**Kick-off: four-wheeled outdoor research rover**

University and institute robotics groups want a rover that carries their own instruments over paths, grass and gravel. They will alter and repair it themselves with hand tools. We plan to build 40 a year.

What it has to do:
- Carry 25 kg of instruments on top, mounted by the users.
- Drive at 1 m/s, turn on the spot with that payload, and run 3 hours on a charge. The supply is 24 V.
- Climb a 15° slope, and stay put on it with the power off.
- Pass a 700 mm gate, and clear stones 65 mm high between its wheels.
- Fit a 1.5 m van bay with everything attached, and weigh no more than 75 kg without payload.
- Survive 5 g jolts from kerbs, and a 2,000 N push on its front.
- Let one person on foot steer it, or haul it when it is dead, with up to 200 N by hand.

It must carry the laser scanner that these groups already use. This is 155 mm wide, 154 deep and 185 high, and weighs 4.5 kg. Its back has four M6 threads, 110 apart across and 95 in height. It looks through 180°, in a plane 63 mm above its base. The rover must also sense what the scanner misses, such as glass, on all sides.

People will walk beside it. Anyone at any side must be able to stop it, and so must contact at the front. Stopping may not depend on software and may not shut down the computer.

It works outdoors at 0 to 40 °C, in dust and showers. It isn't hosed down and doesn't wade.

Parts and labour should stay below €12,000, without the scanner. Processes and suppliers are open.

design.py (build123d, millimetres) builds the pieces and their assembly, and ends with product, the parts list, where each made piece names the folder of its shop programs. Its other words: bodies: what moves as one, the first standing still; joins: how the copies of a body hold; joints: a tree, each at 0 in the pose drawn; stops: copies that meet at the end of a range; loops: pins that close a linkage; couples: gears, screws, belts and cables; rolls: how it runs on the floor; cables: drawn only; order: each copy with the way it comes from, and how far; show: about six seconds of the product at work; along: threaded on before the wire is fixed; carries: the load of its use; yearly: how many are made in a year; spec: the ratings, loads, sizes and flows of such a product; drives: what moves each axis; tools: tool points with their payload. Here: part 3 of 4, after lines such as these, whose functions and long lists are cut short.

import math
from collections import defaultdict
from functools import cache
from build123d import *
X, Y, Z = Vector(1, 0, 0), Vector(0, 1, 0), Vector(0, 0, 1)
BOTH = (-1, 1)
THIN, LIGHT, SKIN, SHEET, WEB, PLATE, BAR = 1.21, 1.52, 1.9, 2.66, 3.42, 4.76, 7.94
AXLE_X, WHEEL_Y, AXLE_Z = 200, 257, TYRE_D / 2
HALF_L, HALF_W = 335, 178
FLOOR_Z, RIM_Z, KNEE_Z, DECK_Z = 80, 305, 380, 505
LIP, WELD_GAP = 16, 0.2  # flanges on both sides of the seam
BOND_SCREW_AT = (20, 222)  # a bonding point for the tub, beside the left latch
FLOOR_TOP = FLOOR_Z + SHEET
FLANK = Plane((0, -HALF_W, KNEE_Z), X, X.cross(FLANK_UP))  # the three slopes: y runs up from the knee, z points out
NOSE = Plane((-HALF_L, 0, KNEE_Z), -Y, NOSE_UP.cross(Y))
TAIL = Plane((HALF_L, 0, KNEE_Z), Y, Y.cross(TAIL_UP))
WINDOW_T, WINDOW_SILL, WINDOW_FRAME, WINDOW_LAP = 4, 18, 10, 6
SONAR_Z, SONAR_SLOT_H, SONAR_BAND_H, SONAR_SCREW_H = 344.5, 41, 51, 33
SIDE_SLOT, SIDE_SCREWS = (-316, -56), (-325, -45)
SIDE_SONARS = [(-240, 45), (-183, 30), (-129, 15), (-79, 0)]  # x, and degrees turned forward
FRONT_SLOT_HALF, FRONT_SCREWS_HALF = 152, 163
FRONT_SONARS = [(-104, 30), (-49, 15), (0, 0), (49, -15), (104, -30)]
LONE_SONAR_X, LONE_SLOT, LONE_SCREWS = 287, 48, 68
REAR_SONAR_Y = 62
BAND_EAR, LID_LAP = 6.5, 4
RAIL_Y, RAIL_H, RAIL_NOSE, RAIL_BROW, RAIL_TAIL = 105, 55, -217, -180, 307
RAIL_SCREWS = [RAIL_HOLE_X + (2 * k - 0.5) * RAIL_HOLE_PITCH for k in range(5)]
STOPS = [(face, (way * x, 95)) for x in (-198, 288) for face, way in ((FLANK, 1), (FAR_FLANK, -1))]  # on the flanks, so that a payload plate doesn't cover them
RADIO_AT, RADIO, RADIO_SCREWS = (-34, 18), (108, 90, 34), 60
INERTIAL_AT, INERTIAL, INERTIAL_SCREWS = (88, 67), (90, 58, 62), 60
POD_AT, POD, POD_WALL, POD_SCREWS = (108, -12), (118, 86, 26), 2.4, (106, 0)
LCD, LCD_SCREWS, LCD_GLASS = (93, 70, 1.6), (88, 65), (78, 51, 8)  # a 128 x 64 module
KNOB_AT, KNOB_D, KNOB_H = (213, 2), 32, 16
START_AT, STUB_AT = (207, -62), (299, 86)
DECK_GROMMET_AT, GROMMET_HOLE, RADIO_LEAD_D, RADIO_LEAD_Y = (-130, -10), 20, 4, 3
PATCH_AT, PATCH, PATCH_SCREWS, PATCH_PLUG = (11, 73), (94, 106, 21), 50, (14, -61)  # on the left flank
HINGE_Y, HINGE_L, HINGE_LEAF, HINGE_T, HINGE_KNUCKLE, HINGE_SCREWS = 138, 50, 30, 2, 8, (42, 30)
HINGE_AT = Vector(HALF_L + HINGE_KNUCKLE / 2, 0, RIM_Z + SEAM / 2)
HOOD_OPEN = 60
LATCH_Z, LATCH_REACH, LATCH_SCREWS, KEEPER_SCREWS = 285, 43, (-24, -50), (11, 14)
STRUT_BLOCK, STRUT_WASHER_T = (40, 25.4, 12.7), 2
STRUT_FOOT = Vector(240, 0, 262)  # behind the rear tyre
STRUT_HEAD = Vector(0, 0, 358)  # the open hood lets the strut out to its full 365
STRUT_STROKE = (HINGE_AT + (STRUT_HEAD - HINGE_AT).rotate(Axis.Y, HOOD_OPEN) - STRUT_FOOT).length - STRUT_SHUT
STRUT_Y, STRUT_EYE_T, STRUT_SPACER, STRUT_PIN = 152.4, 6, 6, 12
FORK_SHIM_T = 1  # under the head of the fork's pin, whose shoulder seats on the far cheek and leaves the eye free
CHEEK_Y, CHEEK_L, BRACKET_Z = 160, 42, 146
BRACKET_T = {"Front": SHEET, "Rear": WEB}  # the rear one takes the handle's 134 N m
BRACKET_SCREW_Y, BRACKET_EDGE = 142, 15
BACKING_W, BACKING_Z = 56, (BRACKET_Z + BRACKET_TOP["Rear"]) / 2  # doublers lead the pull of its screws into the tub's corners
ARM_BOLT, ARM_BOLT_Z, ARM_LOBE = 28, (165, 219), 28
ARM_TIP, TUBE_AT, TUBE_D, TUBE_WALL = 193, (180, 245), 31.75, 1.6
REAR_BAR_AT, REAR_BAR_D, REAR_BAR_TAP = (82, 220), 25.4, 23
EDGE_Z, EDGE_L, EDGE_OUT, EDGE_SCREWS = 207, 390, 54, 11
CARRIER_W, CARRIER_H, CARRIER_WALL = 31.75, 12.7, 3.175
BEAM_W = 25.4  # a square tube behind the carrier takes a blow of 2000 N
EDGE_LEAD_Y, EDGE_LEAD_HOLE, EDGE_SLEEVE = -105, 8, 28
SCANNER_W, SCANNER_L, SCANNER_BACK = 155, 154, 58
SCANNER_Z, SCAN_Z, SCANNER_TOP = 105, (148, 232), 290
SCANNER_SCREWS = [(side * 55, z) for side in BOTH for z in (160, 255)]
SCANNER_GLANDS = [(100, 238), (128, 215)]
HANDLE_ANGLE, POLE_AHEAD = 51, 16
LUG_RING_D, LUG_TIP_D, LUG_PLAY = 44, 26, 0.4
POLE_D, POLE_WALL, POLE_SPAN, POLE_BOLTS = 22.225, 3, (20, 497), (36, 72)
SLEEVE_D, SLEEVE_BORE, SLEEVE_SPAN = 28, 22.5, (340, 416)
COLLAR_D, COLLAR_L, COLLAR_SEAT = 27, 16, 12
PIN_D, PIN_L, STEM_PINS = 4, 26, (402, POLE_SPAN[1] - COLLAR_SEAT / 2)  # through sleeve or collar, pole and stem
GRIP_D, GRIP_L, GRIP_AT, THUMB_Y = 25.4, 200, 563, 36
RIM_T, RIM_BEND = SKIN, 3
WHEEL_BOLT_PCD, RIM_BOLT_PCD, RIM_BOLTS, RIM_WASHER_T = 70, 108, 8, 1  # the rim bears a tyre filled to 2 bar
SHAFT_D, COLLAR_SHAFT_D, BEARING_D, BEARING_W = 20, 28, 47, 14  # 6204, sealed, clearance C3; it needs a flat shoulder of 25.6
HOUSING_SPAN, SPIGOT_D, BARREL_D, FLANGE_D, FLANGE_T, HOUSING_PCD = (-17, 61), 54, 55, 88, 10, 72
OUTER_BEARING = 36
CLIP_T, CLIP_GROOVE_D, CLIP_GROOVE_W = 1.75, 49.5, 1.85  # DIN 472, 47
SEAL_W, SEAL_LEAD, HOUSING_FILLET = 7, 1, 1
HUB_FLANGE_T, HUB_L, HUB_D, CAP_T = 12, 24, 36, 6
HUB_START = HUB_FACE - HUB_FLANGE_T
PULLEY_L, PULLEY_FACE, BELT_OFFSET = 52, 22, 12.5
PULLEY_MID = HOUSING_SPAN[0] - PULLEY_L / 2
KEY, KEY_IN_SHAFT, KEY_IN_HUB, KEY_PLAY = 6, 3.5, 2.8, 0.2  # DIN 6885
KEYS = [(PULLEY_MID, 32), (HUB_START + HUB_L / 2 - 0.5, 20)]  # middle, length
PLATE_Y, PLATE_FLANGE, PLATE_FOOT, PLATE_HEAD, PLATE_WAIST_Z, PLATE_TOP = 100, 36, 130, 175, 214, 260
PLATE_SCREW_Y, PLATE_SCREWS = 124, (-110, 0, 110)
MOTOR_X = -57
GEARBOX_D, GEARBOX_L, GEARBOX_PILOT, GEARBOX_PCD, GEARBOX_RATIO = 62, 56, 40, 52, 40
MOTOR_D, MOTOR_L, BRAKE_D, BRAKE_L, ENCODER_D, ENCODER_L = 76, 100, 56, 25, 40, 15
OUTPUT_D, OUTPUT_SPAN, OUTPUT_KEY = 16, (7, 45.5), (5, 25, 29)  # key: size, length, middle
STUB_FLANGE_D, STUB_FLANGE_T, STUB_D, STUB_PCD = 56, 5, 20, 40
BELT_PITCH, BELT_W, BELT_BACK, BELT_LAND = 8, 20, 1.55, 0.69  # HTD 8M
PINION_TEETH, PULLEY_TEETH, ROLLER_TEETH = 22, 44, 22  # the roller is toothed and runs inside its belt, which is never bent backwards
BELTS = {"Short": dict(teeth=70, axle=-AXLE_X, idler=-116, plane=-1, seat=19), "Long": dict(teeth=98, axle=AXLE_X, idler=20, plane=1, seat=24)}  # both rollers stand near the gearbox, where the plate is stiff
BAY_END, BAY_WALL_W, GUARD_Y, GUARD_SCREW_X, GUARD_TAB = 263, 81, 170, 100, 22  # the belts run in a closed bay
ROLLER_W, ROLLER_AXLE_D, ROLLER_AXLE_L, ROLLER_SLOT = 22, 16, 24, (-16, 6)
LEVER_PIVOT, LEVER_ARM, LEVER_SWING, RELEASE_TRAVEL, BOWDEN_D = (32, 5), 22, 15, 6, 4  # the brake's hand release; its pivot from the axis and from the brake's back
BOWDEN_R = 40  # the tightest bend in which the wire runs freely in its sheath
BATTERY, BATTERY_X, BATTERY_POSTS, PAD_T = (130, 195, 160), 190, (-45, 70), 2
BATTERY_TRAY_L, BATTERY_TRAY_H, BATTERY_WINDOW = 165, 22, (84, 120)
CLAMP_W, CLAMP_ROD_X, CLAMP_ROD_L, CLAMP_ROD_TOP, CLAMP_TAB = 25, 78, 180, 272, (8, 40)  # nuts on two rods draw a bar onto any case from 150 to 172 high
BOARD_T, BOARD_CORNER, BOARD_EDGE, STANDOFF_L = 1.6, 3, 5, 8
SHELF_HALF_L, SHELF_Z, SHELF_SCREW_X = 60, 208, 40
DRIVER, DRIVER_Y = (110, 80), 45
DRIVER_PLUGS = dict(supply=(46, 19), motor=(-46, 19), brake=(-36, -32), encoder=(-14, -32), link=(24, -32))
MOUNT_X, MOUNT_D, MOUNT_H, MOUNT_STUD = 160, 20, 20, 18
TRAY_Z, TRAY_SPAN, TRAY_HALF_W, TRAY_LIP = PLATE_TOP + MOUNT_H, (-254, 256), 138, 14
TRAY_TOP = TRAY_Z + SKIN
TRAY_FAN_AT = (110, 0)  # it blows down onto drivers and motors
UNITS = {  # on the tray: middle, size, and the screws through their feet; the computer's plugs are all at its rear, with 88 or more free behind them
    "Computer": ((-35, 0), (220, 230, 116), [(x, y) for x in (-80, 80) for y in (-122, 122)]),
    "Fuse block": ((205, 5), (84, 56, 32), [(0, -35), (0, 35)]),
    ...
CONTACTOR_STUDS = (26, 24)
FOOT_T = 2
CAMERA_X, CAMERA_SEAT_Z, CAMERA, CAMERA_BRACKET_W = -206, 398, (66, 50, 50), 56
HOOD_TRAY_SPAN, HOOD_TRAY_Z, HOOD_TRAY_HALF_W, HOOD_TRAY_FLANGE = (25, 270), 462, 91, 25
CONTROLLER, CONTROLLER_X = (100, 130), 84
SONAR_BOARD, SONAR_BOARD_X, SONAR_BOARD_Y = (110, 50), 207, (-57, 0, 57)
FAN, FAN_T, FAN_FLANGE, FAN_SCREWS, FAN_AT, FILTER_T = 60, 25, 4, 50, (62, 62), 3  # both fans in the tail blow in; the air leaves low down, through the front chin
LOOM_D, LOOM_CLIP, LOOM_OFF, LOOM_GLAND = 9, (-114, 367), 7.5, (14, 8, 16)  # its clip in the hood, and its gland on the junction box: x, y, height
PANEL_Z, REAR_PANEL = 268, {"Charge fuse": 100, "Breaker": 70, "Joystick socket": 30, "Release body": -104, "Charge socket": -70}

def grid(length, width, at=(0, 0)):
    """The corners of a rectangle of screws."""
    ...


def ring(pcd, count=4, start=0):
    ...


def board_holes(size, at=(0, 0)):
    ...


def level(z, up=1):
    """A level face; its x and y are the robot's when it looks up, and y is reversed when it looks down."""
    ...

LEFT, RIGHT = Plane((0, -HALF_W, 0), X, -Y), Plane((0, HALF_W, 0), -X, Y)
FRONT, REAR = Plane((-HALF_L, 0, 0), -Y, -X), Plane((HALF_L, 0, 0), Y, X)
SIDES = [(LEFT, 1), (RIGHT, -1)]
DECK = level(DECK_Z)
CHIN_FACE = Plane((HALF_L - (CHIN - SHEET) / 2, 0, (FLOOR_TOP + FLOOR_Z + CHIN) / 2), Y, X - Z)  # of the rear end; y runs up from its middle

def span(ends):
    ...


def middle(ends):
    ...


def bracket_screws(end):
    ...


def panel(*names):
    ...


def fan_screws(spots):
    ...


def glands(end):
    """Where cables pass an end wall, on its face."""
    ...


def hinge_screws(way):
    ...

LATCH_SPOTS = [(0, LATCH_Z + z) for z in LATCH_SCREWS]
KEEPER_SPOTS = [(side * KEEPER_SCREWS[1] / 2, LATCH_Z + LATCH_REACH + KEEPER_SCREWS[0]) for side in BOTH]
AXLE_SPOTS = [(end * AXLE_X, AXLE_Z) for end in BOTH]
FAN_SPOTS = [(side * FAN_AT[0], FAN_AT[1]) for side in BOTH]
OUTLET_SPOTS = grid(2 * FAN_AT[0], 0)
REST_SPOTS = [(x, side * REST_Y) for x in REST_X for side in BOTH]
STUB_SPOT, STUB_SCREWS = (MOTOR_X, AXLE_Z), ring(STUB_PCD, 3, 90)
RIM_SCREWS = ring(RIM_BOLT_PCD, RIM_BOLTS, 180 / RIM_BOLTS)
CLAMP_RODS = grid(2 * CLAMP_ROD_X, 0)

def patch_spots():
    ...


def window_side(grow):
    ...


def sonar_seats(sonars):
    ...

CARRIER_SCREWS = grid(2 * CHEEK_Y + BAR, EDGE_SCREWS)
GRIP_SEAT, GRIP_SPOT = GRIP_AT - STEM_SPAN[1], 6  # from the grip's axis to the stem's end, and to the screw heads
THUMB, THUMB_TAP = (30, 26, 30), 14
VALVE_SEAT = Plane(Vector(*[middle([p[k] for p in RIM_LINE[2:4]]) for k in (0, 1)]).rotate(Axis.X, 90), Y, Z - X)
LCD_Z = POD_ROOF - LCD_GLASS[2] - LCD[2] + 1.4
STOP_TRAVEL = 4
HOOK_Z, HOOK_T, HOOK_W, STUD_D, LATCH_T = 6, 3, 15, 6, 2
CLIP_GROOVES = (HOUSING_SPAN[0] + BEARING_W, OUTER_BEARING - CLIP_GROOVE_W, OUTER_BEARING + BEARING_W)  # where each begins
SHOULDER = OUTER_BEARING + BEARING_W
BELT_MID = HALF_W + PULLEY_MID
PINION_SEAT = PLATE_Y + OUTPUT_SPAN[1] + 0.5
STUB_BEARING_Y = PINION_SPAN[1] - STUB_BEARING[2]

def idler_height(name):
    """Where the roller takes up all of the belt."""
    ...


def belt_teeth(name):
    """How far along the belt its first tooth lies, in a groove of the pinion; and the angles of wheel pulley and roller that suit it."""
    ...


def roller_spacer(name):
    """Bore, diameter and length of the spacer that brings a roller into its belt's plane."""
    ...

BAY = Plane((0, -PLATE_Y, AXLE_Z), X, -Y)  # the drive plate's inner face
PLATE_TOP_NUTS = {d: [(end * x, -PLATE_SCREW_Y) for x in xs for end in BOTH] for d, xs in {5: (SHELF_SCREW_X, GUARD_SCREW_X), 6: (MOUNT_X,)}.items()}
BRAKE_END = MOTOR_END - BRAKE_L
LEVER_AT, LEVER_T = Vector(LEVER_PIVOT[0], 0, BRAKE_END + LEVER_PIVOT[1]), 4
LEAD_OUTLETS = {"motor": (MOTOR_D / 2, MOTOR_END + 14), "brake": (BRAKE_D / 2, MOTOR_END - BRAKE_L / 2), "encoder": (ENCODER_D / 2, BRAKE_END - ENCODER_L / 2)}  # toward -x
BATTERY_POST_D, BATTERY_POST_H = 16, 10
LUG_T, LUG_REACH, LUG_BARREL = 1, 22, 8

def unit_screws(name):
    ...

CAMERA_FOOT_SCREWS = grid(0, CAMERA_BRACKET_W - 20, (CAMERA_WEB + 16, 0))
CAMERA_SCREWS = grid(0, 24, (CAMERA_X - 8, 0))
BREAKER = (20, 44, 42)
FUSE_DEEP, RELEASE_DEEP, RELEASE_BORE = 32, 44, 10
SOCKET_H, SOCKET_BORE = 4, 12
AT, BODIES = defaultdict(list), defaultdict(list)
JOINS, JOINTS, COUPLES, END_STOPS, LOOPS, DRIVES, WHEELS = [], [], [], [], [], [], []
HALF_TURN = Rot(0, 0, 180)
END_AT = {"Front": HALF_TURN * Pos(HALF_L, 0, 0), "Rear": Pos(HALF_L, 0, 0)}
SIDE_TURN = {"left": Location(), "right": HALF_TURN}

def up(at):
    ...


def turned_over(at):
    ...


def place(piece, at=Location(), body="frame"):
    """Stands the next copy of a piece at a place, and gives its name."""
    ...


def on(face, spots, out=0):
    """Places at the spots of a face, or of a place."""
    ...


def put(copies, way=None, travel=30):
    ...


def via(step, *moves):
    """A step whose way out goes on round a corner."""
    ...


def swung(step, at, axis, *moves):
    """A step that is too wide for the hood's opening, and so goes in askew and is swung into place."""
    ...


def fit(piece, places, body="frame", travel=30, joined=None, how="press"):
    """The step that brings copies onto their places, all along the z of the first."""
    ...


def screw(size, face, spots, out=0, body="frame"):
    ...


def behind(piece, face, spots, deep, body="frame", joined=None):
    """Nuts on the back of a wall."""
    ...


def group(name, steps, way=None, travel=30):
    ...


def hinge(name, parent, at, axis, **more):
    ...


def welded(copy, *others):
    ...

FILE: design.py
def tub():
    shell, front, rear = place("Tub shell"), place("Tub front", HALF_TURN), place("Tub rear")
    welded(shell, front, rear)
    steps = [put(shell), put(front, -X, 80), put(rear, X, 80)]
    for face, way in SIDES:
        steps.append(fit("Axle doubler", [turned_over(at) for at in on(face, AXLE_SPOTS, -SHEET)], joined=shell, how="weld"))
        fork = Plane(STRUT_FOOT - Y * way * (HALF_W - SHEET), X * -way, -face.z_dir).location
        steps.append(fit("Strut fork", [fork], joined=shell, how="weld"))
    for side, at in zip(BOTH, on(REAR, grid(2 * BRACKET_SCREW_Y, 0, (0, BACKING_Z)), -SHEET)):
        welded(doubler := place("Bracket doubler", turned_over(at)), rear)
        nuts = behind("Clinch nut M6", REAR, [p for p in bracket_screws("Rear") if p[0] * side > 0], 2 * SHEET, joined=doubler)
        steps += group(f"{doubler} with nuts", [put(doubler), nuts], -X)
    for turn in SIDE_TURN.values():
        walls = [turn * Plane((end * BAY_END, SHEET - HALF_W, FLOOR_TOP), Y, X).location for end in BOTH]
        steps.append(via(fit("Bay wall", walls, joined=shell, how="weld") | {"from": Plane(walls[0]).x_dir}, Z * 240))
    for k, at in enumerate(on(level(FLOOR_TOP), grid(2 * BATTERY_X, 0)), 1):
        welded(tray := place("Battery tray", at), shell)
        steps += group(f"battery tray {k}", [put(tray), behind("Clinch nut M5", at, CLAMP_RODS, -BATTERY_TRAY_H, joined=tray)], Z, 260)
    for face, _ in SIDES:
        steps += [behind("Clinch nut M4", face, LATCH_SPOTS, SHEET, joined=shell), behind("Clinch nut M5", on(face, [STUB_SPOT])[0], STUB_SCREWS, SHEET, joined=shell)]
    steps += [behind("Clinch nut M4", LEFT, [BOND_SCREW_AT], SHEET, joined=shell), screw("Button screw M4x6", LEFT, [BOND_SCREW_AT])]
    steps.append(behind("Clinch nut M6", FRONT, bracket_screws("Front"), SHEET, joined=front))
    chin, spots = HALF_TURN * CHIN_FACE.location, fan_screws(OUTLET_SPOTS)
    return steps + [behind("Clinch nut M5", REAR, hinge_screws(-1), SHEET, joined=rear),
                    behind("Fan filter", chin, OUTLET_SPOTS, SHEET), screw("Button screw M4x12", chin, spots), behind("Lock nut M4", chin, spots, SHEET + FILTER_T)]


def corner(side, belt):
    """The wheel that a belt drives: its name, its place on the tub's wall, and that place turned until the pulley's teeth meet the belt's."""
    wall = SIDE_TURN[side] * LEFT.location * Pos(BELTS[belt]["axle"], AXLE_Z)
    name = f"{side} {'front' if wall.position.X < 0 else 'rear'} wheel"
    return name, wall, wall * Rot(0, 0, belt_teeth(belt)[1] + {"Short": 16, "Long": 5}[belt] * 360 / PULLEY_TEETH)


def key_at(shaft, z, floor):
    return shaft * Plane((floor, 0, z), Z, X).location


def axle(side, belt):
    """The axle goes in through the slack belt; its pulley, which has no flanges, then slides into the belt from the empty battery well."""
    body, wall, shaft = corner(side, belt)
    out = up(wall)
    hinge(body, "frame", wall.position, Y)
    housing, spindle = place("Bearing housing", wall), place("Axle", shaft, body)

    def bearing(z):
        rings = [place("Bearing inner ring", shaft * Pos(0, 0, z), body), place("Bearing outer ring", wall * Pos(0, 0, z))]
        JOINS.extend([[rings[0], spindle, "press"], [rings[1], housing, "press"]])
        return rings

    cartridge = [
        put(housing),
        fit("Circlip", [turned_over(wall * Pos(0, 0, CLIP_GROOVES[0] + CLIP_T))]),
        fit("Circlip", [wall * Pos(0, 0, OUTER_BEARING - CLIP_T)], travel=35),
        put(bearing(OUTER_BEARING), out, 35),
        fit("Circlip", [wall * Pos(0, 0, SHOULDER)]),
        fit("Shaft seal", [wall * Pos(0, 0, HOUSING_SPAN[1] - SEAL_W)], joined=housing),
        put(spindle, out, 140),
        put(place("Bearing spacer", shaft * Pos(0, 0, HOUSING_SPAN[0] + BEARING_W), body), -out, 115),
        put(bearing(HOUSING_SPAN[0]), -out, 80),
        *[fit(f"Key 6x{length}", [key_at(shaft, z, SHAFT_D / 2 - KEY_IN_SHAFT)], body, 15, spindle) for z, length in KEYS],
    ]
    pulley = shaft * Pos(0, 0, PULLEY_MID)
    pulley = place("Wheel pulley", pulley if BELTS[belt]["plane"] > 0 else turned_over(pulley), body)
    belted(side, belt, pulley)
    end = turned_over(shaft * Pos(0, 0, HOUSING_SPAN[0] - PULLEY_L))
    return [*group(body + " cartridge", cartridge, out, 90), via(screw("Cap screw M6x16", turned_over(wall), ring(HOUSING_PCD, start=45), 2 * SHEET), -out * 80, Z * 220),
            put(pulley, -out, 60), fit("Large washer M8", [end], body), screw("Button screw M8x20", end, [(0, 0)], 2, body)]


def wheel(side, belt):
    body, _, shaft = corner(side, belt)
    mid, out, cap = shaft * Pos(0, 0, WHEEL_Y - HALF_W), up(shaft), shaft * Pos(0, 0, HUB_START + HUB_L)
    outer, inner, tyre = place("Outer rim", mid, body), place("Inner rim", turned_over(mid), body), place("Tyre", mid, body)
    valve = place("Valve", mid * VALVE_SEAT.location, body)
    JOINS.extend([[tyre, outer, "press"], [tyre, inner, "press"], [valve, outer, "press"]])
    WHEELS.append([body, tyre])
    steps = [put(outer), put(valve, -up(mid * VALVE_SEAT.location)), put(tyre, -out, 110), put(inner, -out, 110),
             fit("Washer M5", on(mid, RIM_SCREWS, RIM_T), body), screw("Button screw M5x16", mid, RIM_SCREWS, RIM_T + RIM_WASHER_T, body),
             behind("Washer M5", mid, RIM_SCREWS, RIM_T, body), behind("Lock nut M5", mid, RIM_SCREWS, RIM_T + RIM_WASHER_T, body)]
    return [fit("Hub", [shaft * Pos(0, 0, HUB_START)], body), fit("Hub cap", [cap], body), screw("Black button screw M8x20", cap, [(0, 0)], CAP_T, body),
            *group(body + " and tyre", steps, out, 100), screw("Hexagon bolt M8x16", mid, ring(WHEEL_BOLT_PCD), RIM_T, body)]


PINIONS, BELT_COPIES = {}, {}
DRIVE_FACE = BAY.location * Pos(MOTOR_X, 0)


def drive(side):
    turn = SIDE_TURN[side]
    plate, face = place("Drive plate", turn), turn * DRIVE_FACE
    pinion, rotor, lever, out = f"{side} pinion", f"{side} rotor", f"{side} brake lever", up(face)
    hinge(pinion, "frame", face.position, Y)
    hinge(rotor, "frame", face.position, Y)
    hinge(lever, "frame", (face * Pos(LEVER_AT)).position, -Z, range=[0, LEVER_SWING])
    output, armature, stator = place("Gearbox output", face, pinion), place("Motor rotor", face, rotor), place("Motor stator", face)
    gearmotor = [place("Gearbox", face), output, stator, armature, place("Brake body", face), place("Brake lever", face * Pos(LEVER_AT), lever), place("Encoder body", face),
                 place("Brake disc", face * Pos(0, 0, BRAKE_END + 10), rotor), place("Encoder disc", face * Pos(0, 0, BRAKE_END - ENCODER_L / 2), rotor)]
    PINIONS[side] = place("Pinion", face * Pos(0, 0, -PLATE_Y), pinion)
    COUPLES.append({"follows": rotor, "drive": pinion, "ratio": GEARBOX_RATIO, "between": [armature, output], "unit": True})
    # 0.55 N m and 14.5 A at 5000 rpm through 40:1 and 2:1 at 78 %; the driver limits the peak to 23 A.
    DRIVES.append({"joint": corner(side, "Short")[0], "by": [stator, armature], "rated": 34, "peak": 55, "speed": 375, "brake": True})
    feet, top = [(x, -PLATE_SCREW_Y) for x in PLATE_SCREWS], turn * level(PLATE_TOP).location
    seat, bearing = face * Pos(0, 0, PINION_SEAT - PLATE_Y), face * Pos(0, 0, STUB_BEARING_Y - PLATE_Y)
    rings = [place("Pinion bearing inner ring", bearing), place("Pinion bearing outer ring", bearing, pinion)]
    JOINS.append([rings[1], PINIONS[side], "press"])
    wall, = on(turn * LEFT.location, [STUB_SPOT])
    steps = [
        put(plate),
        fit("Clinch nut M6", on(turn * level(FLOOR_TOP).location, feet, WEB), travel=16, joined=plate),
        behind("Clinch nut M5", top, PLATE_TOP_NUTS[5], WEB, joined=plate),
        fit("Rubber mount", on(top, PLATE_TOP_NUTS[6])),
        behind("Lock nut M6", top, PLATE_TOP_NUTS[6], WEB),
        put(gearmotor, -out, 70),
        screw("Button screw M5x12", face, ring(GEARBOX_PCD, start=45), WEB),
        fit("Key 5x25", [key_at(face, OUTPUT_KEY[2], OUTPUT_D / 2 - 3)], pinion, 15, output),
        put(PINIONS[side], out, 60),
        fit("Large washer M6", [seat], pinion),
        screw("Button screw M6x12", seat, [(0, 0)], 1.6, pinion),
        put(rings, out, 20),
        *[step for name in BELTS for step in tensioner(side, name)],
        *[hung_belt(side, name) for name in BELTS],
    ]
    built, lowered = group(f"{side} drive", steps, Z, 30)
    past_fork = [Y * (BELT_W + 2)] * (side == "left")
    return [built, via(lowered, *past_fork, Z * 210), fit("Button screw M6x12", [turned_over(at) for at in on(turn * level(FLOOR_Z).location, feet)], travel=20),
            fit("Pinion stub", [wall], travel=40), fit("Thick washer M5", on(wall, STUB_SCREWS, STUB_FLANGE_T)), screw("Button screw M5x12", wall, STUB_SCREWS, STUB_FLANGE_T + STRUT_WASHER_T)]


def tensioner(side, name):
    """A roller that waits at the foot of its slot until the wheel pulley is in; it is then lifted until the belt is taut, and screwed tight from above before the driver shelf goes in."""
    slot, body = SIDE_TURN[side] * BAY.location * Pos(BELTS[name]["idler"], idler_height(name)), f"{side} {name.lower()} belt roller"
    stand = slot * Pos(0, 0, WEB + roller_spacer(name)[2])
    hinge(body, "frame", slot.position, Y)
    roller = [place("Roller axle", stand), place("Roller", stand * Pos(0, 0, (ROLLER_AXLE_L - ROLLER_W) / 2) * Rot(0, 0, belt_teeth(name)[2]), body)]
    size, washer, washer_t = {"Short": ("Cap screw M8x25", "Washer M8", 1.6), "Long": ("Cap screw M8x50", "Large washer M8", 2)}[name]
    return [fit(f"{name} spacer", [slot * Pos(0, 0, WEB)]), put(roller, up(slot)), fit(washer, [turned_over(slot)], travel=10), screw(size, turned_over(slot), [(0, 0)], washer_t)]


def hung_belt(side, name):
    """On the bench, with no wheel pulley in it, a belt is a wide loop that drops over the pinion's flanges."""
    BELT_COPIES[side, name] = place(f"{name} belt", SIDE_TURN[side] * BAY.location * Pos(0, 0, BELT_MID - PLATE_Y + BELTS[name]["plane"] * BELT_OFFSET - BELT_W / 2))
    return put(BELT_COPIES[side, name]) | {"in_place": "wound"}


def belted(side, name, pulley):
    belt, wheel_joint, pinion, roller = BELT_COPIES[side, name], corner(side, name)[0], f"{side} pinion", f"{side} {name.lower()} belt roller"
    if name == "Short":
        COUPLES.append({"follows": pinion, "drive": wheel_joint, "between": [PINIONS[side], pulley], "belt": belt})
    else:
        COUPLES.append({"follows": wheel_joint, "drive": pinion, "between": [pulley, PINIONS[side]], "belt": belt})
    COUPLES.append({"follows": roller, "drive": pinion, "between": [*BODIES[roller], PINIONS[side]], "belt": belt})


def belt_guards():
    steps = [via(put(place("Belt guard", Pos(0, 0, PLATE_TOP + THIN / 2) * flip), Z, MOUNT_H + 6), inward * (GUARD_Y + LIP + 1 - HALF_W), Z * 60) for flip, inward in ((Location(), Y), (Rot(180, 0, 0), -Y))]
    return steps + [screw("Button screw M5x10", level(PLATE_TOP), grid(2 * GUARD_SCREW_X, 2 * PLATE_SCREW_Y), THIN)]


SCANNER_AT = END_AT["Front"] * Pos(BRACKET_T["Front"], 0, 0)


# Each bracket is bedded in silicone sealant round its holes in the wall, as are the screws through floor and sides
def brackets():
    rear = bracket_screws("Rear")
    steps = [put(place("Front bracket", END_AT["Front"]), -X), screw("Black button screw M6x12", FRONT, bracket_screws("Front"), BRACKET_T["Front"]),
             put(place("Rear bracket", END_AT["Rear"]), X), fit("Large washer M6", on(REAR, rear, BRACKET_T["Rear"])), screw("Cap screw M6x16", REAR, rear, BRACKET_T["Rear"] + 1.6)]
    scanner = [place(piece, SCANNER_AT) for piece in ("Scanner", "Scanner window", "Scanner plugs")]
    return steps + [put(scanner, -X, 60), behind("Washer M6", FRONT, SCANNER_SCREWS, SHEET),
                    via(behind("Cap screw M6x16", FRONT, SCANNER_SCREWS, SHEET + 1.6) | {"travel": 40}, Z * 180),
                    fit("Gland", on(FRONT, glands("Front"), SHEET)), behind("Gland nut", FRONT, glands("Front"), SHEET)]


def rear_panel():
    """Pulled and twisted, the release knob holds both brakes open without any current, and its switch opens the stop loop: the rover can then be wheeled by its handle."""
    breaker, at = panel("Breaker"), on(REAR, panel("Release body"))[0]
    outside = ("Charge fuse", "Joystick socket", "Charge socket")
    release = [place("Release body", at), place("Release knob", at, "brake release")]
    JOINTS.append({"name": "brake release", "type": "slide", "on": "frame", "moves": "brake release", "at": at.position, "axis": X, "range": [0, RELEASE_TRAVEL], "holds_by": release})
    return [via(put(place("Breaker", on(REAR, breaker, -SHEET)[0]), -X, 50), Z * 80), fit("Panel nut", on(REAR, breaker)), put(release, X, 60),
            *[fit(name, on(REAR, panel(name)), travel=40) for name in outside], behind("Panel nut", REAR, panel("Release body", *outside), SHEET) | {"travel": 50}]


def boards(piece, size, places, sheet, body):
    """Boards, with their undersides at the places, on standoffs that are pressed into a sheet."""
    holes = [at for board_at in places for at in on(board_at, board_holes(size))]
    standoffs = [place("Standoff", at * Pos(0, 0, -STANDOFF_L), body) for at in holes]
    JOINS.extend([s, sheet, "press"] for s in standoffs)
    return [put(standoffs, -up(places[0]), 16), fit(piece, places, body), fit("Button screw M3x6", [at * Pos(0, 0, BOARD_T) for at in holes], body, 14)]


DRIVER_AT = {side: turn * Pos(0, -DRIVER_Y, SHELF_Z + STANDOFF_L) for side, turn in SIDE_TURN.items()}
BATTERY_AT = [turn * Pos(BATTERY_X, 0, FLOOR_TOP + SKIN + PAD_T) for turn in SIDE_TURN.values()]
POST_Z = FLOOR_TOP + SKIN + PAD_T + BATTERY[2] + BATTERY_POST_H
POST_X = BATTERY_X + BATTERY_POSTS[0]


def fan_fixings(size, face, fans_at, deep, body):
    """Screws through a sheet and the near flange of the fans behind it; each nut goes in sideways, between the flanges."""
    steps = []
    for u, v in grid(FAN_SCREWS, FAN_SCREWS):
        spots = [(x + u, y + v) for x, y in fans_at]
        nuts = behind("Lock nut M4", face, spots, deep + FAN_FLANGE, body) | {"travel": 8}
        steps += [screw(size, face, spots, 0, body), via(nuts, (face.x_dir * u + face.y_dir * v) / 2)]
    return steps


def power():
    shelf = place("Driver shelf")
    steps = [*group("driver shelf", [put(shelf), *boards("Driver board", DRIVER, list(DRIVER_AT.values()), shelf, "frame")], Z, 110),
             screw("Button screw M5x10", level(PLATE_TOP), grid(2 * SHELF_SCREW_X, 2 * PLATE_SCREW_Y), LIGHT)]
    for k, at in enumerate(BATTERY_AT):
        lid = at * Pos(0, 0, BATTERY[2])
        cushion, clamp = place("Battery cushion", lid), place("Battery clamp", lid * Pos(0, 0, PAD_T))
        JOINS.append([cushion, clamp, "glue"])
        steps += [fit("Battery pad", [at * Pos(0, 0, -PAD_T)], travel=240, joined=f"Battery tray-{2 - k}", how="glue"),
                  screw(f"Threaded rod M5x{CLAMP_ROD_L}", at, CLAMP_RODS, CLAMP_ROD_TOP - at.position.Z), fit("Battery", [at], travel=240),
                  *group(f"battery clamp {k + 1}", [put(clamp), put(cushion, -Z)], Z, 60), fit("Lock nut M5", on(lid, CLAMP_RODS, PAD_T + PLATE))]
    posts = grid(2 * POST_X, 2 * BATTERY_POSTS[1])
    lugs = [Pos(x, y, POST_Z) * Rot(0, 0, 180 * (x > 0 > y)) for x, y in posts]
    steps += [fit("Ring lug", lugs), screw("Button screw M5x10", level(POST_Z), posts, LUG_T)]
    steps += [fit("Terminal boot", [lug], joined=f"Battery-{1 + (lug.position.X < 0)}") for lug in lugs]
    tray, top = place("Electronics tray"), level(TRAY_TOP)
    feet = [p for name in UNITS for p in unit_screws(name)]
    loaded = [
        put(tray),
        behind("Clinch nut M4", top, feet + CAMERA_FOOT_SCREWS, SKIN, joined=tray),
        fit("Fan", on(top, [TRAY_FAN_AT])),
        *fan_fixings("Button screw M4x12", level(TRAY_Z, -1), [TRAY_FAN_AT], SKIN, "frame"),
        put(place("Camera bracket"), Z),
        screw("Button screw M4x6", top, CAMERA_FOOT_SCREWS, SKIN),
        fit("Camera", [Pos(CAMERA_X, 0, CAMERA_SEAT_Z)]),
        fit("Button screw M4x10", [turned_over(at) for at in on(level(CAMERA_SEAT_Z), CAMERA_SCREWS, -SKIN)], travel=18),
        put([place(name, Pos(*at, TRAY_TOP)) for name, (at, _, _) in UNITS.items()], Z),
        screw("Button screw M4x6", top, feet, FOOT_T),
    ]
    return steps + [*group("electronics", loaded, Z, 50), fit("Lock nut M6", on(top, grid(2 * MOUNT_X, 2 * PLATE_SCREW_Y)))]


SIDE_BAND_AT = [Pos(0, SKIN - HALF_W, SONAR_Z), Pos(0, HALF_W - SKIN, SONAR_Z) * Rot(180, 0, 0)]
FRONT_BAND_AT = Pos(SKIN - HALF_L, 0, SONAR_Z) * Rot(0, 0, -90)
PLATES_AT = [face.location * Pos(x, SONAR_Z, -SKIN) * Rot(-90, 0, 0) for face, x in ((LEFT, LONE_SONAR_X), (RIGHT, -LONE_SONAR_X), (REAR, -REAR_SONAR_Y), (REAR, REAR_SONAR_Y))]
BANDS = [("Front band", FRONT_BAND_AT, FRONT_SONARS, (-FRONT_SCREWS_HALF, FRONT_SCREWS_HALF)), *[("Side band", at, SIDE_SONARS, SIDE_SCREWS) for at in SIDE_BAND_AT],
         *[("Sonar plate", at, [(0, 0)], (-LONE_SCREWS / 2, LONE_SCREWS / 2)) for at in PLATES_AT]]
SONARS = [[at * seat.location for seat in sonar_seats(sonars)] for _, at, sonars, _ in BANDS]
HOOD_BOARDS = level(HOOD_TRAY_Z + LIGHT - STANDOFF_L, -1)
CONTROLLER_AT = on(HOOD_BOARDS, [(CONTROLLER_X, 0)])[0]
SONAR_BOARDS_AT = on(HOOD_BOARDS, [(SONAR_BOARD_X, -y) for y in SONAR_BOARD_Y])

# Bands, plates and transducers are bedded in silicone sealant, as are the units on the hood, the display's glass, the bearing housings and the pinion stubs
def sonar_bands():
    steps = []
    for k, ((piece, at, _, screws), seats) in enumerate(zip(BANDS, SONARS)):
        strip, face = place(piece, at, "hood"), at * Plane.XZ.location
        spots = grid(span(screws), SONAR_SCREW_H, (middle(screws), 0))
        inner = [put(strip)]
        for way in BOTH if piece.endswith("band") else ():
            inner.append(put(cover := place(f"{piece} lid", at * Pos(0, 0, way * (SONAR_BAND_H + THIN) / 2 - THIN / 2), "hood"), up(at) * way))
            welded(strip, cover)
        inner.append(behind("Clinch nut M4", face, spots, THIN, "hood", strip))
        for seat in seats:
            inner.append(step := fit("Sonar", [seat], "hood", 14))
            inner.append(behind("Sonar ring", seat, [(0, 0)], THIN, "hood", step["put"][0]) | {"travel": 9})
        built, fitted = group(f"sonar band {k + 1}", inner, -up(face), 4)
        if piece == "Front band":
            fitted = swung(fitted, at.position - Y * (FRONT_SCREWS_HALF + BAND_EAR), -Z, X * 60 + Y * 15, -Z * 120)
        else:
            past_block = [X * 6 - up(face), up(face) * -10] * (piece == "Side band")
            fitted = via(fitted, *past_block, (Z * SONAR_Z - (at * Pos(middle(screws), 0)).position).normalized() * 70, -Z * 120)
        steps += [built, fitted, screw("Button screw M4x6", face, spots, SKIN, "hood")]
    return steps


def from_below(size, spots, deep=SKIN, face=DECK):
    return fit(size, [turned_over(at) for at in on(face, spots, -deep)], "hood", 20)


def deck():
    steps = []
    for k, (face, spot) in enumerate(STOPS, 1):
        at, = on(face, [spot])
        pair = [place("Stop button", at, "hood"), place("Stop button head", at, f"stop button {k}")]
        JOINTS.append({"name": f"stop button {k}", "type": "slide", "on": "hood", "moves": f"stop button {k}", "at": at.position, "axis": -face.z_dir, "range": [0, STOP_TRAVEL], "holds_by": pair})
        steps += [put(pair, face.z_dir, 40), behind("Panel nut", face, [spot], SKIN, "hood") | {"travel": 35}]
    knob_at, = on(DECK, [KNOB_AT])
    hinge("knob", "hood", knob_at.position, Z)
    pod_at, = on(DECK, [POD_AT])
    display = [put(place("Display pod", pod_at, "hood")), put(place("Display", pod_at * Pos(0, 0, LCD_Z), "hood"), -Z),
               from_below("Tapping screw 2.2x6.5", grid(*LCD_SCREWS), -LCD_Z, pod_at)]
    return steps + [
        put([place("Knob switch", knob_at, "hood"), place("Knob", knob_at * Pos(0, 0, 3.2), "knob")], Z),
        fit("Start button", on(DECK, [START_AT]), "hood"),
        fit("Stub antenna", on(DECK, [STUB_AT]), "hood"),
        behind("Panel nut", DECK, [KNOB_AT, START_AT, STUB_AT], SKIN, "hood") | {"travel": 35},
        fit("Grommet", on(DECK, [POD_AT]), "hood", joined="Hood shell-1"),
        fit("Sealing grommet", on(DECK, [DECK_GROMMET_AT]), "hood", joined="Hood shell-1"),
        fit("Radio", on(DECK, [RADIO_AT]), "hood"),
        fit("Inertial unit", on(DECK, [INERTIAL_AT]), "hood"),
        from_below("Button screw M4x10", [*grid(RADIO_SCREWS, 0, RADIO_AT), *grid(INERTIAL_SCREWS, 0, INERTIAL_AT)]),
        *group("display", display, Z),
        from_below("Tapping screw 2.9x9.5", grid(*POD_SCREWS, POD_AT)),
        fit("Patch antenna", on(FLANK, [PATCH_AT]), "hood"),
        from_below("Button screw M4x10", patch_spots(), face=FLANK),
    ]


def fans():
    return [behind("Fan filter", TAIL, FAN_SPOTS, SKIN, "hood"), behind("Fan", TAIL, FAN_SPOTS, SKIN + FILTER_T, "hood"),
            *fan_fixings("Button screw M4x16", TAIL, FAN_SPOTS, SKIN + FILTER_T, "hood")]


def hood():
    shell, front, rear = place("Hood shell", body="hood"), place("Hood front", HALF_TURN, "hood"), place("Hood rear", body="hood")
    welded(shell, front, rear)
    steps = [put(shell), put(front, -X, 130), put(rear, X, 40)]
    for face, way in SIDES:
        steps.append(fit("Strut block", [turned_over(at) for at in on(face, [(way * STRUT_HEAD.X, STRUT_HEAD.Z)], -SKIN)], "hood", joined=shell, how="weld"))
    steps += [behind("Clinch nut M4", face, KEEPER_SPOTS, SKIN, "hood", shell) for face, _ in SIDES]
    pane = place("Window", NOSE.offset(-SKIN - WINDOW_T).location, "hood")
    JOINS.append([pane, front, "glue"])  # 1 mm acrylic foam tape, which takes up the pane's expansion; drawn without its thickness
    sill, head = (at.position for at in on(NOSE, window_side(WINDOW_LAP), -SKIN))
    steps += [behind("Clinch nut M5", REAR, hinge_screws(1), SKIN, "hood", rear), swung(put(pane), sill, sill - head, X * 40 + Y * 16, -Z * 230), *sonar_bands(), *deck(), *fans(),
              fit("Cable clip", [turned_over(at) for at in on(REAR, [LOOM_CLIP], -SKIN)], "hood", joined=rear, how="glue")]
    tray = place("Hood tray", body="hood")
    loaded = [put(tray), *boards("Controller board", CONTROLLER, [CONTROLLER_AT], tray, "hood"), *boards("Sonar board", SONAR_BOARD, SONAR_BOARDS_AT, tray, "hood")]
    rail_spots = [(x, side * RAIL_Y) for x in RAIL_SCREWS for side in BOTH]
    steps += [fit("Rail", on(DECK, grid(0, 2 * RAIL_Y)), "hood"), from_below("Button screw M4x10", [p for p in rail_spots if p[0] < HOOD_TRAY_SPAN[0]]),
              *group("hood boards", loaded, -Z, 200), from_below("Button screw M4x12", [p for p in rail_spots if p[0] > HOOD_TRAY_SPAN[0]], SKIN + LIGHT)]
    for face, _ in SIDES:
        steps += [fit("Keeper", on(face, [(0, LATCH_Z + LATCH_REACH)]), "hood"), screw("Button screw M4x6", face, KEEPER_SPOTS, LATCH_T, "hood")]
    steps = [fit("Hood rest", on(level(RIM_Z), REST_SPOTS), joined="Tub shell-1", how="glue"), fit("Gasket", [Pos(0, 0, RIM_Z)], joined="Tub shell-1", how="glue"), *group("hood", steps, Z, 160)]
    for at in on(REAR, grid(2 * HINGE_Y, 0, (0, HINGE_AT.Z))):  # each slides in from its own side
        steps.append(put([place("Fixed leaf", at), place("Moving leaf", at, "hood")], Y * math.copysign(1, at.position.Y), 70))
    steps += [screw("Button screw M5x8", REAR, hinge_screws(-1), HINGE_T), screw("Button screw M5x8", REAR, hinge_screws(1), HINGE_T, "hood")]
    return steps + [step for flank in FLANKS for step in strut(*flank)]


def strut(side, face, way):
    """With the hood hinged and held fully open, a strut fits at its free length: it is screwed to the hood, its rod's eye is swung down into the tub's fork, and that is pinned from outside."""
    y = Y * -way * STRUT_Y
    head, foot = STRUT_HEAD + y, STRUT_FOOT + y
    along = (foot - head).normalized()
    tube_body, rod_body, rod_at = f"{side} strut", f"{side} strut rod", Plane(foot, along.cross(Y), -along).location
    unit = [place("Strut tube", Plane(head, Y.cross(along), along).location, tube_body), place("Strut rod", rod_at, rod_body)]
    if side == "left":
        unit.append(place("Strut lock", rod_at, rod_body))
    hinge(tube_body, "hood", head, Y)
    JOINTS.append({"name": rod_body, "type": "slide", "on": tube_body, "moves": rod_body, "at": foot, "axis": along, "range": [0, STRUT_STROKE]})
    LOOPS.append({"between": [rod_body, "frame"], "at": foot, "axis": Y})
    seat, = (turned_over(at) for at in on(face, [(way * STRUT_HEAD.X, STRUT_HEAD.Z)], -SKIN - STRUT_BLOCK[2]))
    shoulder, fork = seat * Pos(0, 0, STRUT_WASHER_T), [(way * STRUT_FOOT.X, STRUT_FOOT.Z)]
    pinned = [put(unit), fit("Shoulder screw 6x12", [shoulder * Pos(0, 0, STRUT_PIN)], "hood"), put(place("Strut spacer", shoulder, "hood"), -up(seat)), put(place("Thick washer M5", seat, "hood"), -up(seat))]
    built, hung = group(f"{side} strut and pin", pinned)
    return [built, hung | {"turn": {"at": head, "axis": -Y, "angle": 20}, "path": [up(seat) * STRUT_PIN]}, fit("Shim washer", on(face, fork)), fit("Shoulder screw 6x30", on(face, fork, FORK_SHIM_T), travel=45)]


def latch(side, face):
    at, = on(face, [(0, LATCH_Z)])
    pair = [place("Latch base", at), place("Latch hook", at, f"{side} latch")]
    hinge(f"{side} latch", "frame", at.position, face.z_dir, range=[0, 90], holds_by=pair)
    END_STOPS.append({"joint": f"{side} latch", "at": 90, "between": pair})
    return [put(pair) | {"path": [Plane(at).x_dir * -22, face.z_dir * 30]}, screw("Button screw M4x8", face, LATCH_SPOTS, LATCH_T)]


POLE_AT = END_AT["Rear"] * Pos(REAR_BAR_AT[0], 0, REAR_BAR_AT[1]) * Rot(0, 90 - HANDLE_ANGLE, 0) * Pos(-POLE_AHEAD, 0, 0)


def across(at, y):
    """The face of a place that looks along its y, toward the side on which y lies."""
    return at * Plane((0, y, 0), X, Y * y).location


def arm_bolts(end):
    steps = []
    for side in BOTH:
        face, spots = across(END_AT[end], side * (CHEEK_Y + BAR)), [(ARM_BOLT, -side * z) for z in ARM_BOLT_Z]
        steps += [screw("Black button screw M8x25", face, spots), behind("Lock nut M8", face, spots, BAR + BRACKET_T[end])]
    return steps


def front_bumper():
    at = END_AT["Front"]
    arms = [place("Front arm", at * Pos(0, side * (CHEEK_Y + BAR / 2), 0)) for side in BOTH]
    cross = place("Bumper tube", at * Pos(TUBE_AT[0], 0, TUBE_AT[1]) * Rot(90, 0, 0))
    tip = at * Plane((ARM_TIP, 0, EDGE_Z), -Y, X).location
    beam = place("Bumper beam", tip * Pos(0, 0, -BEAM_W / 2))
    welded(cross, *arms)
    welded(beam, *arms)
    return [*group("front bumper", [put(cross), put(arms[0], Y), put(beam, -Y), put(arms[1], -Y)], -X, 200), *arm_bolts("Front"), fit("Edge carrier", [tip]),
            screw("Button screw M4x12", tip, CARRIER_SCREWS, CARRIER_WALL), fit("Safety edge", [tip], travel=50, joined="Edge carrier-1", how="glue")]


def rear_bumper():
    at, along = END_AT["Rear"], up(POLE_AT)
    bar = place("Rear bar", at * Plane((REAR_BAR_AT[0], 0, REAR_BAR_AT[1]), Z, Y).location)
    lugs = [place("Handle lug", POLE_AT * Pos(0, side * (POLE_D + LUG_PLAY + PLATE) / 2, 0)) for side in BOTH]
    welded(bar, *lugs)
    frame = [put(bar), *[put(lug, Y * side, 180) for lug, side in zip(lugs, BOTH)]]
    for side in BOTH:
        face, spot = across(at, side * (CHEEK_Y + BAR)), [(REAR_BAR_AT[0], -side * REAR_BAR_AT[1])]
        frame += [put(place("Rear arm", at * Pos(0, side * (CHEEK_Y + BAR / 2), 0)), Y * side), fit("Black washer M8", on(face, spot)), screw("Hexagon bolt M8x20", face, spot, 2)]
    pole, grip, grip_top = place("Handle pole", POLE_AT), place("Handle grip", POLE_AT * Plane((0, 0, GRIP_AT), Z, Y).location), POLE_AT * Pos(0, 0, GRIP_AT + GRIP_SPOT)
    plug, stem = place("Pole plug", POLE_AT), place("Handle stem", POLE_AT)
    JOINS.extend([[plug, pole, "glue"], [grip, stem, "glue"]])  # epoxy; it keeps the grip from twisting on its screw
    handle = [
        put(pole),
        put(plug, -along, 80),
        fit("Handle sleeve", [POLE_AT * Pos(0, 0, SLEEVE_SPAN[0])], travel=170),
        fit("Handle collar", [POLE_AT * Pos(0, 0, POLE_SPAN[1] - COLLAR_SEAT)]),
        put(stem, along, 140),
        fit("Spring pin", on(POLE_AT * Plane.XZ.location, [(0, s) for s in STEM_PINS]), joined=pole),
        put(grip, along),
        screw("Cap screw M6x20", grip_top, [(0, 0)]),
        put(place("Thumb stick", POLE_AT * Pos(0, THUMB_Y, GRIP_AT)), -along, 20),
        screw("Cap screw M4x30", grip_top, [(0, THUMB_Y)]),
    ]
    width = POLE_D + LUG_PLAY + 2 * PLATE
    cheek, spots = across(POLE_AT, -width / 2), [(0, s) for s in POLE_BOLTS]
    steps = [*group("rear bumper", frame, X, 80), *arm_bolts("Rear"), *group("handle", handle, along, 80), screw("Cap screw M6x40", cheek, spots), behind("Lock nut M6", cheek, spots, width)]
    for piece, socket in (("Plug", "Joystick socket"), ("Socket cap", "Charge socket")):
        steps.append(fit(piece, on(REAR, panel(socket), SOCKET_H), travel=12, joined=f"{socket}-1"))
    return steps


CORNERS = [(side, belt) for side in SIDE_TURN for belt in BELTS]
FLANKS = [(side, *wall) for side, wall in zip(SIDE_TURN, SIDES)]
# The payload comes off the rails before the hood is opened. The damped gas struts lift the bare hood, and the left one locks it open;
hinge("hood", "frame", HINGE_AT, Y, range=[0, HOOD_OPEN], after={"left latch": 90, "right latch": 90}, holds_by=["Strut tube-1", "Strut rod-1"])
END_STOPS.append({"joint": "hood", "at": HOOD_OPEN, "between": ["Strut rod-1", "Strut tube-1"]})
ORDER = [
    *tub(),
    *brackets(),
    *rear_panel(),
    *[step for side in SIDE_TURN for step in drive(side)],
    *[step for c in CORNERS for step in axle(*c)],
    *belt_guards(),
    *power(),
    *hood(),
    *[step for side, face, _ in FLANKS for step in latch(side, face)],
    *front_bumper(),
    *rear_bumper(),
    *[step for c in CORNERS for step in wheel(*c)],
]
COUPLES += [{"follows": f"{side} brake lever", "drive": "brake release", "ratio": LEVER_SWING / RELEASE_TRAVEL, "cable": True} for side in SIDE_TURN]


# ================================================================ Cables
# Rails:
#   24 V battery, 30 Ah: two batteries in series -> 50 A breaker -> fuse block.
#   24 V charge, 10 A: charge socket -> its own fuse -> the battery's side of the breaker, so the rover is charged while it is switched off.
#     The charger's plug ties a third contact to minus: its lead -> junction box -> loom -> controller, where it holds the contactor off.
#   24 V drive, twice 23 A peak: fuse block, two 25 A fuses -> a pole of the contactor each -> driver board (2 x 2.5 mm2) -> motor.
#   5 V, 0.1 A: each driver board -> its encoder, whose lead also carries the motor's thermistor.
#   12 V, 8 A and a steady 24 V, 1.2 A: fuse block, 10 A fuse -> converter -> computer, which feeds the camera, and scanner, whose serial line goes to the computer.
#   24 V control, 5 A fuse: fuse block -> junction box, which feeds the tray's fan -> hinge loom -> controller board, which feeds the tail's fans, the radio,
#     the inertial unit and three sonar boards; each of these kicks up to six transducers to 150 V.
#   5 V, 1 A: controller board -> display, knob, start button and thumb stick.
# Signals: each encoder -> its driver board, which closes the speed loop -> link cable (RS-485) -> junction box -> loom -> controller.
#   The thumb stick and the computer's serial and network lines land in the junction box too.
# Stop loop, 24 V, 1 A, 2 A fuse: controller -> four stop buttons -> loom -> safety edge -> the breaker's auxiliary contact -> the brake release's switch, all in series.
#   Its end feeds the contactor's coil, and by a core of each link cable the brake coils (0.4 A each) and the gate drivers' enable.
#   Opening it anywhere closes both brakes and turns both bridges off, with no processor in the way and whatever the rolling motors feed back; the computer stays on.
#   The start button sets the contactor again. While it is held it also bridges the safety edge, so that the rover can back away from what it has touched.
# Every lead to the electronics tray is plugged and comes round its edge, so the tray lifts off its four studs to free the batteries.

CABLES = []


def lead(d, finish, *stretches, radius=None):
    """A cable along the corners of its stretches (body, corner, corner, ...), bent to the radius, or else to a little over three diameters."""
    through, radius = [], radius or 3.3 * d
    for body, *corners in stretches:
        points = [Vector(p) for p in corners]
        legs = [b - a for a, b in zip(points, points[1:])]
        ways = [leg.normalized() for leg in legs]
        cuts = [0, *[radius * math.tan(math.radians(a.get_angle(b)) / 2) for a, b in zip(ways, ways[1:])], 0]
        for k, (leg, way) in enumerate(zip(legs, ways)):
            share = min(1, leg.length / (cuts[k] + cuts[k + 1] + 1e-9))
            start, end = points[k] + way * cuts[k] * share, points[k + 1] - way * cuts[k + 1] * share
            through += [[body, start, way], [body, end, way]][:1 + ((end - start).length > 2)]
    CABLES.append({"d": d, "finish": finish, "through": through})


def wall_of(unit, axis, way):
    """The x or y of a side of a unit on the tray."""
    at, size, _ = UNITS[unit]
    return at[axis] + way * size[axis] / 2


def pad(board_at, spot):
    return (board_at * Pos(*spot, BOARD_T)).position


def at_height(point, z):
    return point.X, point.Y, z


def top_of(unit):
    return TRAY_TOP + UNITS[unit][1][2]


LOW, MID, HIGH, OVER = (TRAY_TOP + h for h in (12, 22, 30, 40))  # lanes above the tray
UNDER = TRAY_Z - 11  # and between it and the batteries
BREAKER_BACK, SOCKET_BACK = HALF_L - SHEET - BREAKER[2], HALF_L - 14
# a Bowden cable's way: the x at which it turns inward, two corners behind the driver shelf, and the y from which it runs straight to its lever
BOWDEN_WAYS = {"left": (96, [(68, -59, 208), (23, -13, 183)], 33), "right": (88, [(62, 38, 202), (5, 82, 158)], -47)}


def power_cables():
    lug_z, lug_x, y = POST_Z + LUG_BARREL / 2, POST_X - LUG_REACH, BATTERY_POSTS[1]
    fuse_rear, fuse_y, charge_y = wall_of("Fuse block", 0, 1), REAR_PANEL["Charge fuse"], REAR_PANEL["Charge socket"]
    lead(6, "red rubber", ("frame", (-lug_x, -y, lug_z), (lug_x, -y, lug_z)))
    lead(6, "red rubber", ("frame", (POST_X + LUG_REACH, y, lug_z), (200, y, lug_z), (255, 65, 256), (BREAKER_BACK, 65, 256)))
    lead(6, "red rubber", ("frame", (BREAKER_BACK, 65, 284), (270, 65, 284), (270, 24, MID), (fuse_rear, 24, MID)))
    lead(6, "black rubber", ("frame", (-lug_x, y, lug_z), (-100, y, lug_z), (60, 48, lug_z), (282, 48, lug_z), (282, 6, MID), (fuse_rear, 6, MID)))
    lead(4, "red rubber", ("frame", (SOCKET_BACK, charge_y, PANEL_Z - 3), (303, charge_y, PANEL_Z - 3), (310, -50, 236), (310, fuse_y, 236), (310, fuse_y, PANEL_Z - 6)))
    lead(4, "red rubber", ("frame", (HALF_L - FUSE_DEEP, fuse_y, PANEL_Z), (276, fuse_y, PANEL_Z), (276, 76, 256), (BREAKER_BACK, 76, 256)))
    lead(4, "black rubber", ("frame", (SOCKET_BACK, charge_y, PANEL_Z + 3), (292, charge_y, PANEL_Z + 3), (292, -12, MID), (fuse_rear, -12, MID)))
    (x, y), (u, v) = UNITS["Contactor"][0], (s / 2 for s in CONTACTOR_STUDS)
    for lane, (side, turn) in zip(BOTH, SIDE_TURN.items()):
        stud, arch, supply = Vector(x + u * lane, y + v, top_of("Contactor") + 5), top_of("Contactor") + 28, pad(DRIVER_AT[side], DRIVER_PLUGS["supply"])
        lead(6, "red rubber", ("frame", (stud.X, -16, top_of("Fuse block")), (stud.X, -16, arch), at_height(stud, arch), stud))
        out = y - 8 - 4 * lane
        lead(6, "red rubber", ("frame", (wall_of("Contactor", 0, 1), out, HIGH), (280, out, HIGH), (280, out, UNDER), (40 - 50 * lane, out, UNDER), at_height(supply, UNDER), supply))
        for kind, d, well, z, finish in (("motor", 6, -119, 246, "red rubber"), ("brake", 3, -108, 238, "black rubber"), ("encoder", 4, -98, 252, "grey rubber")):
            r, deep = LEAD_OUTLETS[kind]
            across_y, plug = -PLATE_Y - deep, pad(DRIVER_AT["left"], DRIVER_PLUGS[kind])
            way = [(MOTOR_X - r - 3, across_y, AXLE_Z), (well, across_y, AXLE_Z), (well, across_y, z), at_height(plug, z), plug]
            lead(d, finish, ("frame", *[(turn * Pos(*p)).position for p in way]))
    computer_rear, converter_x = wall_of("Computer", 0, 1), UNITS["Converter"][0][0]
    lead(4, "red rubber", ("frame", (wall_of("Fuse block", 0, -1), -12, MID), (146, -12, MID), (146, -122, MID), (converter_x + 16, -122, MID), (converter_x + 16, wall_of("Converter", 1, -1), MID)))
    lead(4, "red rubber", ("frame", (converter_x - 16, wall_of("Converter", 1, -1), MID), (converter_x - 16, -130, MID), (-150, -130, HIGH), (135, -130, HIGH), (135, -95, HIGH), (computer_rear, -95, HIGH)))
    lead(4, "red rubber", ("frame", (185, 26, top_of("Fuse block")), (185, 26, 336), (185, 76, 336), (185, 76, top_of("Junction box"))))


def signal_cables():
    box_front, box_rear, computer_rear = wall_of("Junction box", 0, -1), wall_of("Junction box", 0, 1), wall_of("Computer", 0, 1)
    breaker_top, stick_y, release_y = PANEL_Z + BREAKER[1] / 2, REAR_PANEL["Joystick socket"], REAR_PANEL["Release body"]
    inhibit_y = REAR_PANEL["Charge socket"] - 4
    lead(3, "black rubber", ("frame", (box_front, 70, LOW), (155, 70, LOW), (155, -78, LOW), (wall_of("Contactor", 0, -1), -78, LOW)))
    lead(2.5, "red rubber", ("frame", (TRAY_FAN_AT[0] + 15, FAN / 2, TRAY_TOP + 2), (TRAY_FAN_AT[0] + 15, 45, TRAY_TOP + 2), (140, 78, LOW), (box_front, 78, LOW)))
    lead(6, "grey rubber", ("frame", (box_front, 88, MID), (computer_rear, 88, MID)))
    lead(3, "yellow rubber", ("frame", (box_rear, 80, 298), (300, 80, 304), (310, 74, 304), (310, 74, breaker_top)))
    lead(3, "yellow rubber", ("frame", (314, 65, breaker_top), (314, 65, 304), (304, release_y, 304), (304, release_y, PANEL_Z + 7)))
    lead(4, "black rubber", ("frame", (SOCKET_BACK, stick_y, PANEL_Z), (300, stick_y, PANEL_Z), (296, 42, 308), (280, 72, 308), (box_rear, 72, 308)))
    lead(2.5, "yellow rubber", ("frame", (SOCKET_BACK, inhibit_y, PANEL_Z), (286, inhibit_y, PANEL_Z), (286, inhibit_y, 316), (286, 102, 316), (260, 102, MID), (box_rear, 102, MID)))
    camera_z, over = CAMERA_SEAT_Z + CAMERA[2] / 2, top_of("Computer") + 3
    lead(3, "black rubber", ("frame", (CAMERA_X + CAMERA[0] / 2, 14, camera_z), (-150, 14, camera_z), (-120, 14, over), (135, 14, over), (135, 14, 360), (computer_rear, 14, 360)))
    for lane, (side, turn) in zip(BOTH, SIDE_TURN.items()):
        link, y, z = pad(DRIVER_AT[side], DRIVER_PLUGS["link"]), 89 + 3 * lane, UNDER + 6
        lead(4, "grey rubber", ("frame", (box_rear, y, MID), (270, y, MID), (270, y, z), (40 - 40 * lane, y, z), at_height(link, z), link))
        # a Bowden cable from the release knob, beside the rear battery and between the motors, to the brake's lever
        turn_in, corners, straight = BOWDEN_WAYS[side]
        y, eye = release_y + 2.2 * lane, (turn * DRIVE_FACE * Pos(LEVER_AT + X * LEVER_ARM + Z * 3.5)).position
        end, seat = Vector(HALF_L - RELEASE_DEEP / 2, y, PANEL_Z), eye + Y * lane * 12
        lead(BOWDEN_D, "black rubber", ("brake release", end, end - X), ("frame", (HALF_L - RELEASE_DEEP, y, PANEL_Z), (turn_in, y, PANEL_Z), *corners, (eye.X, straight, AXLE_Z), seat),
             (f"{side} brake lever", eye + Y * lane, eye), radius=BOWDEN_R)
    plug_y, plug_z, nose, converter_x = 54 - SCANNER_W / 2, SCANNER_TOP - 7, -HALF_L - 44, UNITS["Converter"][0][0]
    (y1, z1), (y2, z2) = SCANNER_GLANDS
    lead(6, "white rubber", ("frame", (-360, plug_y, plug_z), (-360, 40, plug_z + 2), (nose, y1, plug_z - 3), (nose, y1, z1), (-298, y1, z1), (-298, y1, MID), (converter_x - 16, y1, MID),
                             (converter_x - 16, wall_of("Converter", 1, 1), MID)))
    lead(6, "white rubber", ("frame", (-376, plug_y, plug_z), (-376, 40, plug_z + 4), (nose - 6, y2, plug_z + 4), (nose - 6, y2, z2), (-280, y2, z2), (-280, y2, HIGH), (145, y2, HIGH), (145, 88, 340), (computer_rear, 88, 340)))
    lead(4, "black rubber", ("frame", (-HALF_L - ARM_TIP + EDGE_SLEEVE, EDGE_LEAD_Y, EDGE_Z), (-300, EDGE_LEAD_Y, EDGE_Z), (-300, EDGE_LEAD_Y, OVER), (-240, -122, OVER),
                             (154, -122, OVER), (154, 80, OVER), (154, 100, MID), (box_front, 100, MID)))
    stick = [(POLE_AT * Pos(x, THUMB_Y, s)).position for x, s in ((0, GRIP_AT - GRIP_D / 2 + 4 - THUMB[2]), (0, 500), (-24, 130))]
    lead(6, "black rubber", ("frame", *stick, (HALF_L + 80, stick_y, PANEL_Z), (HALF_L + 34, stick_y, PANEL_Z)))
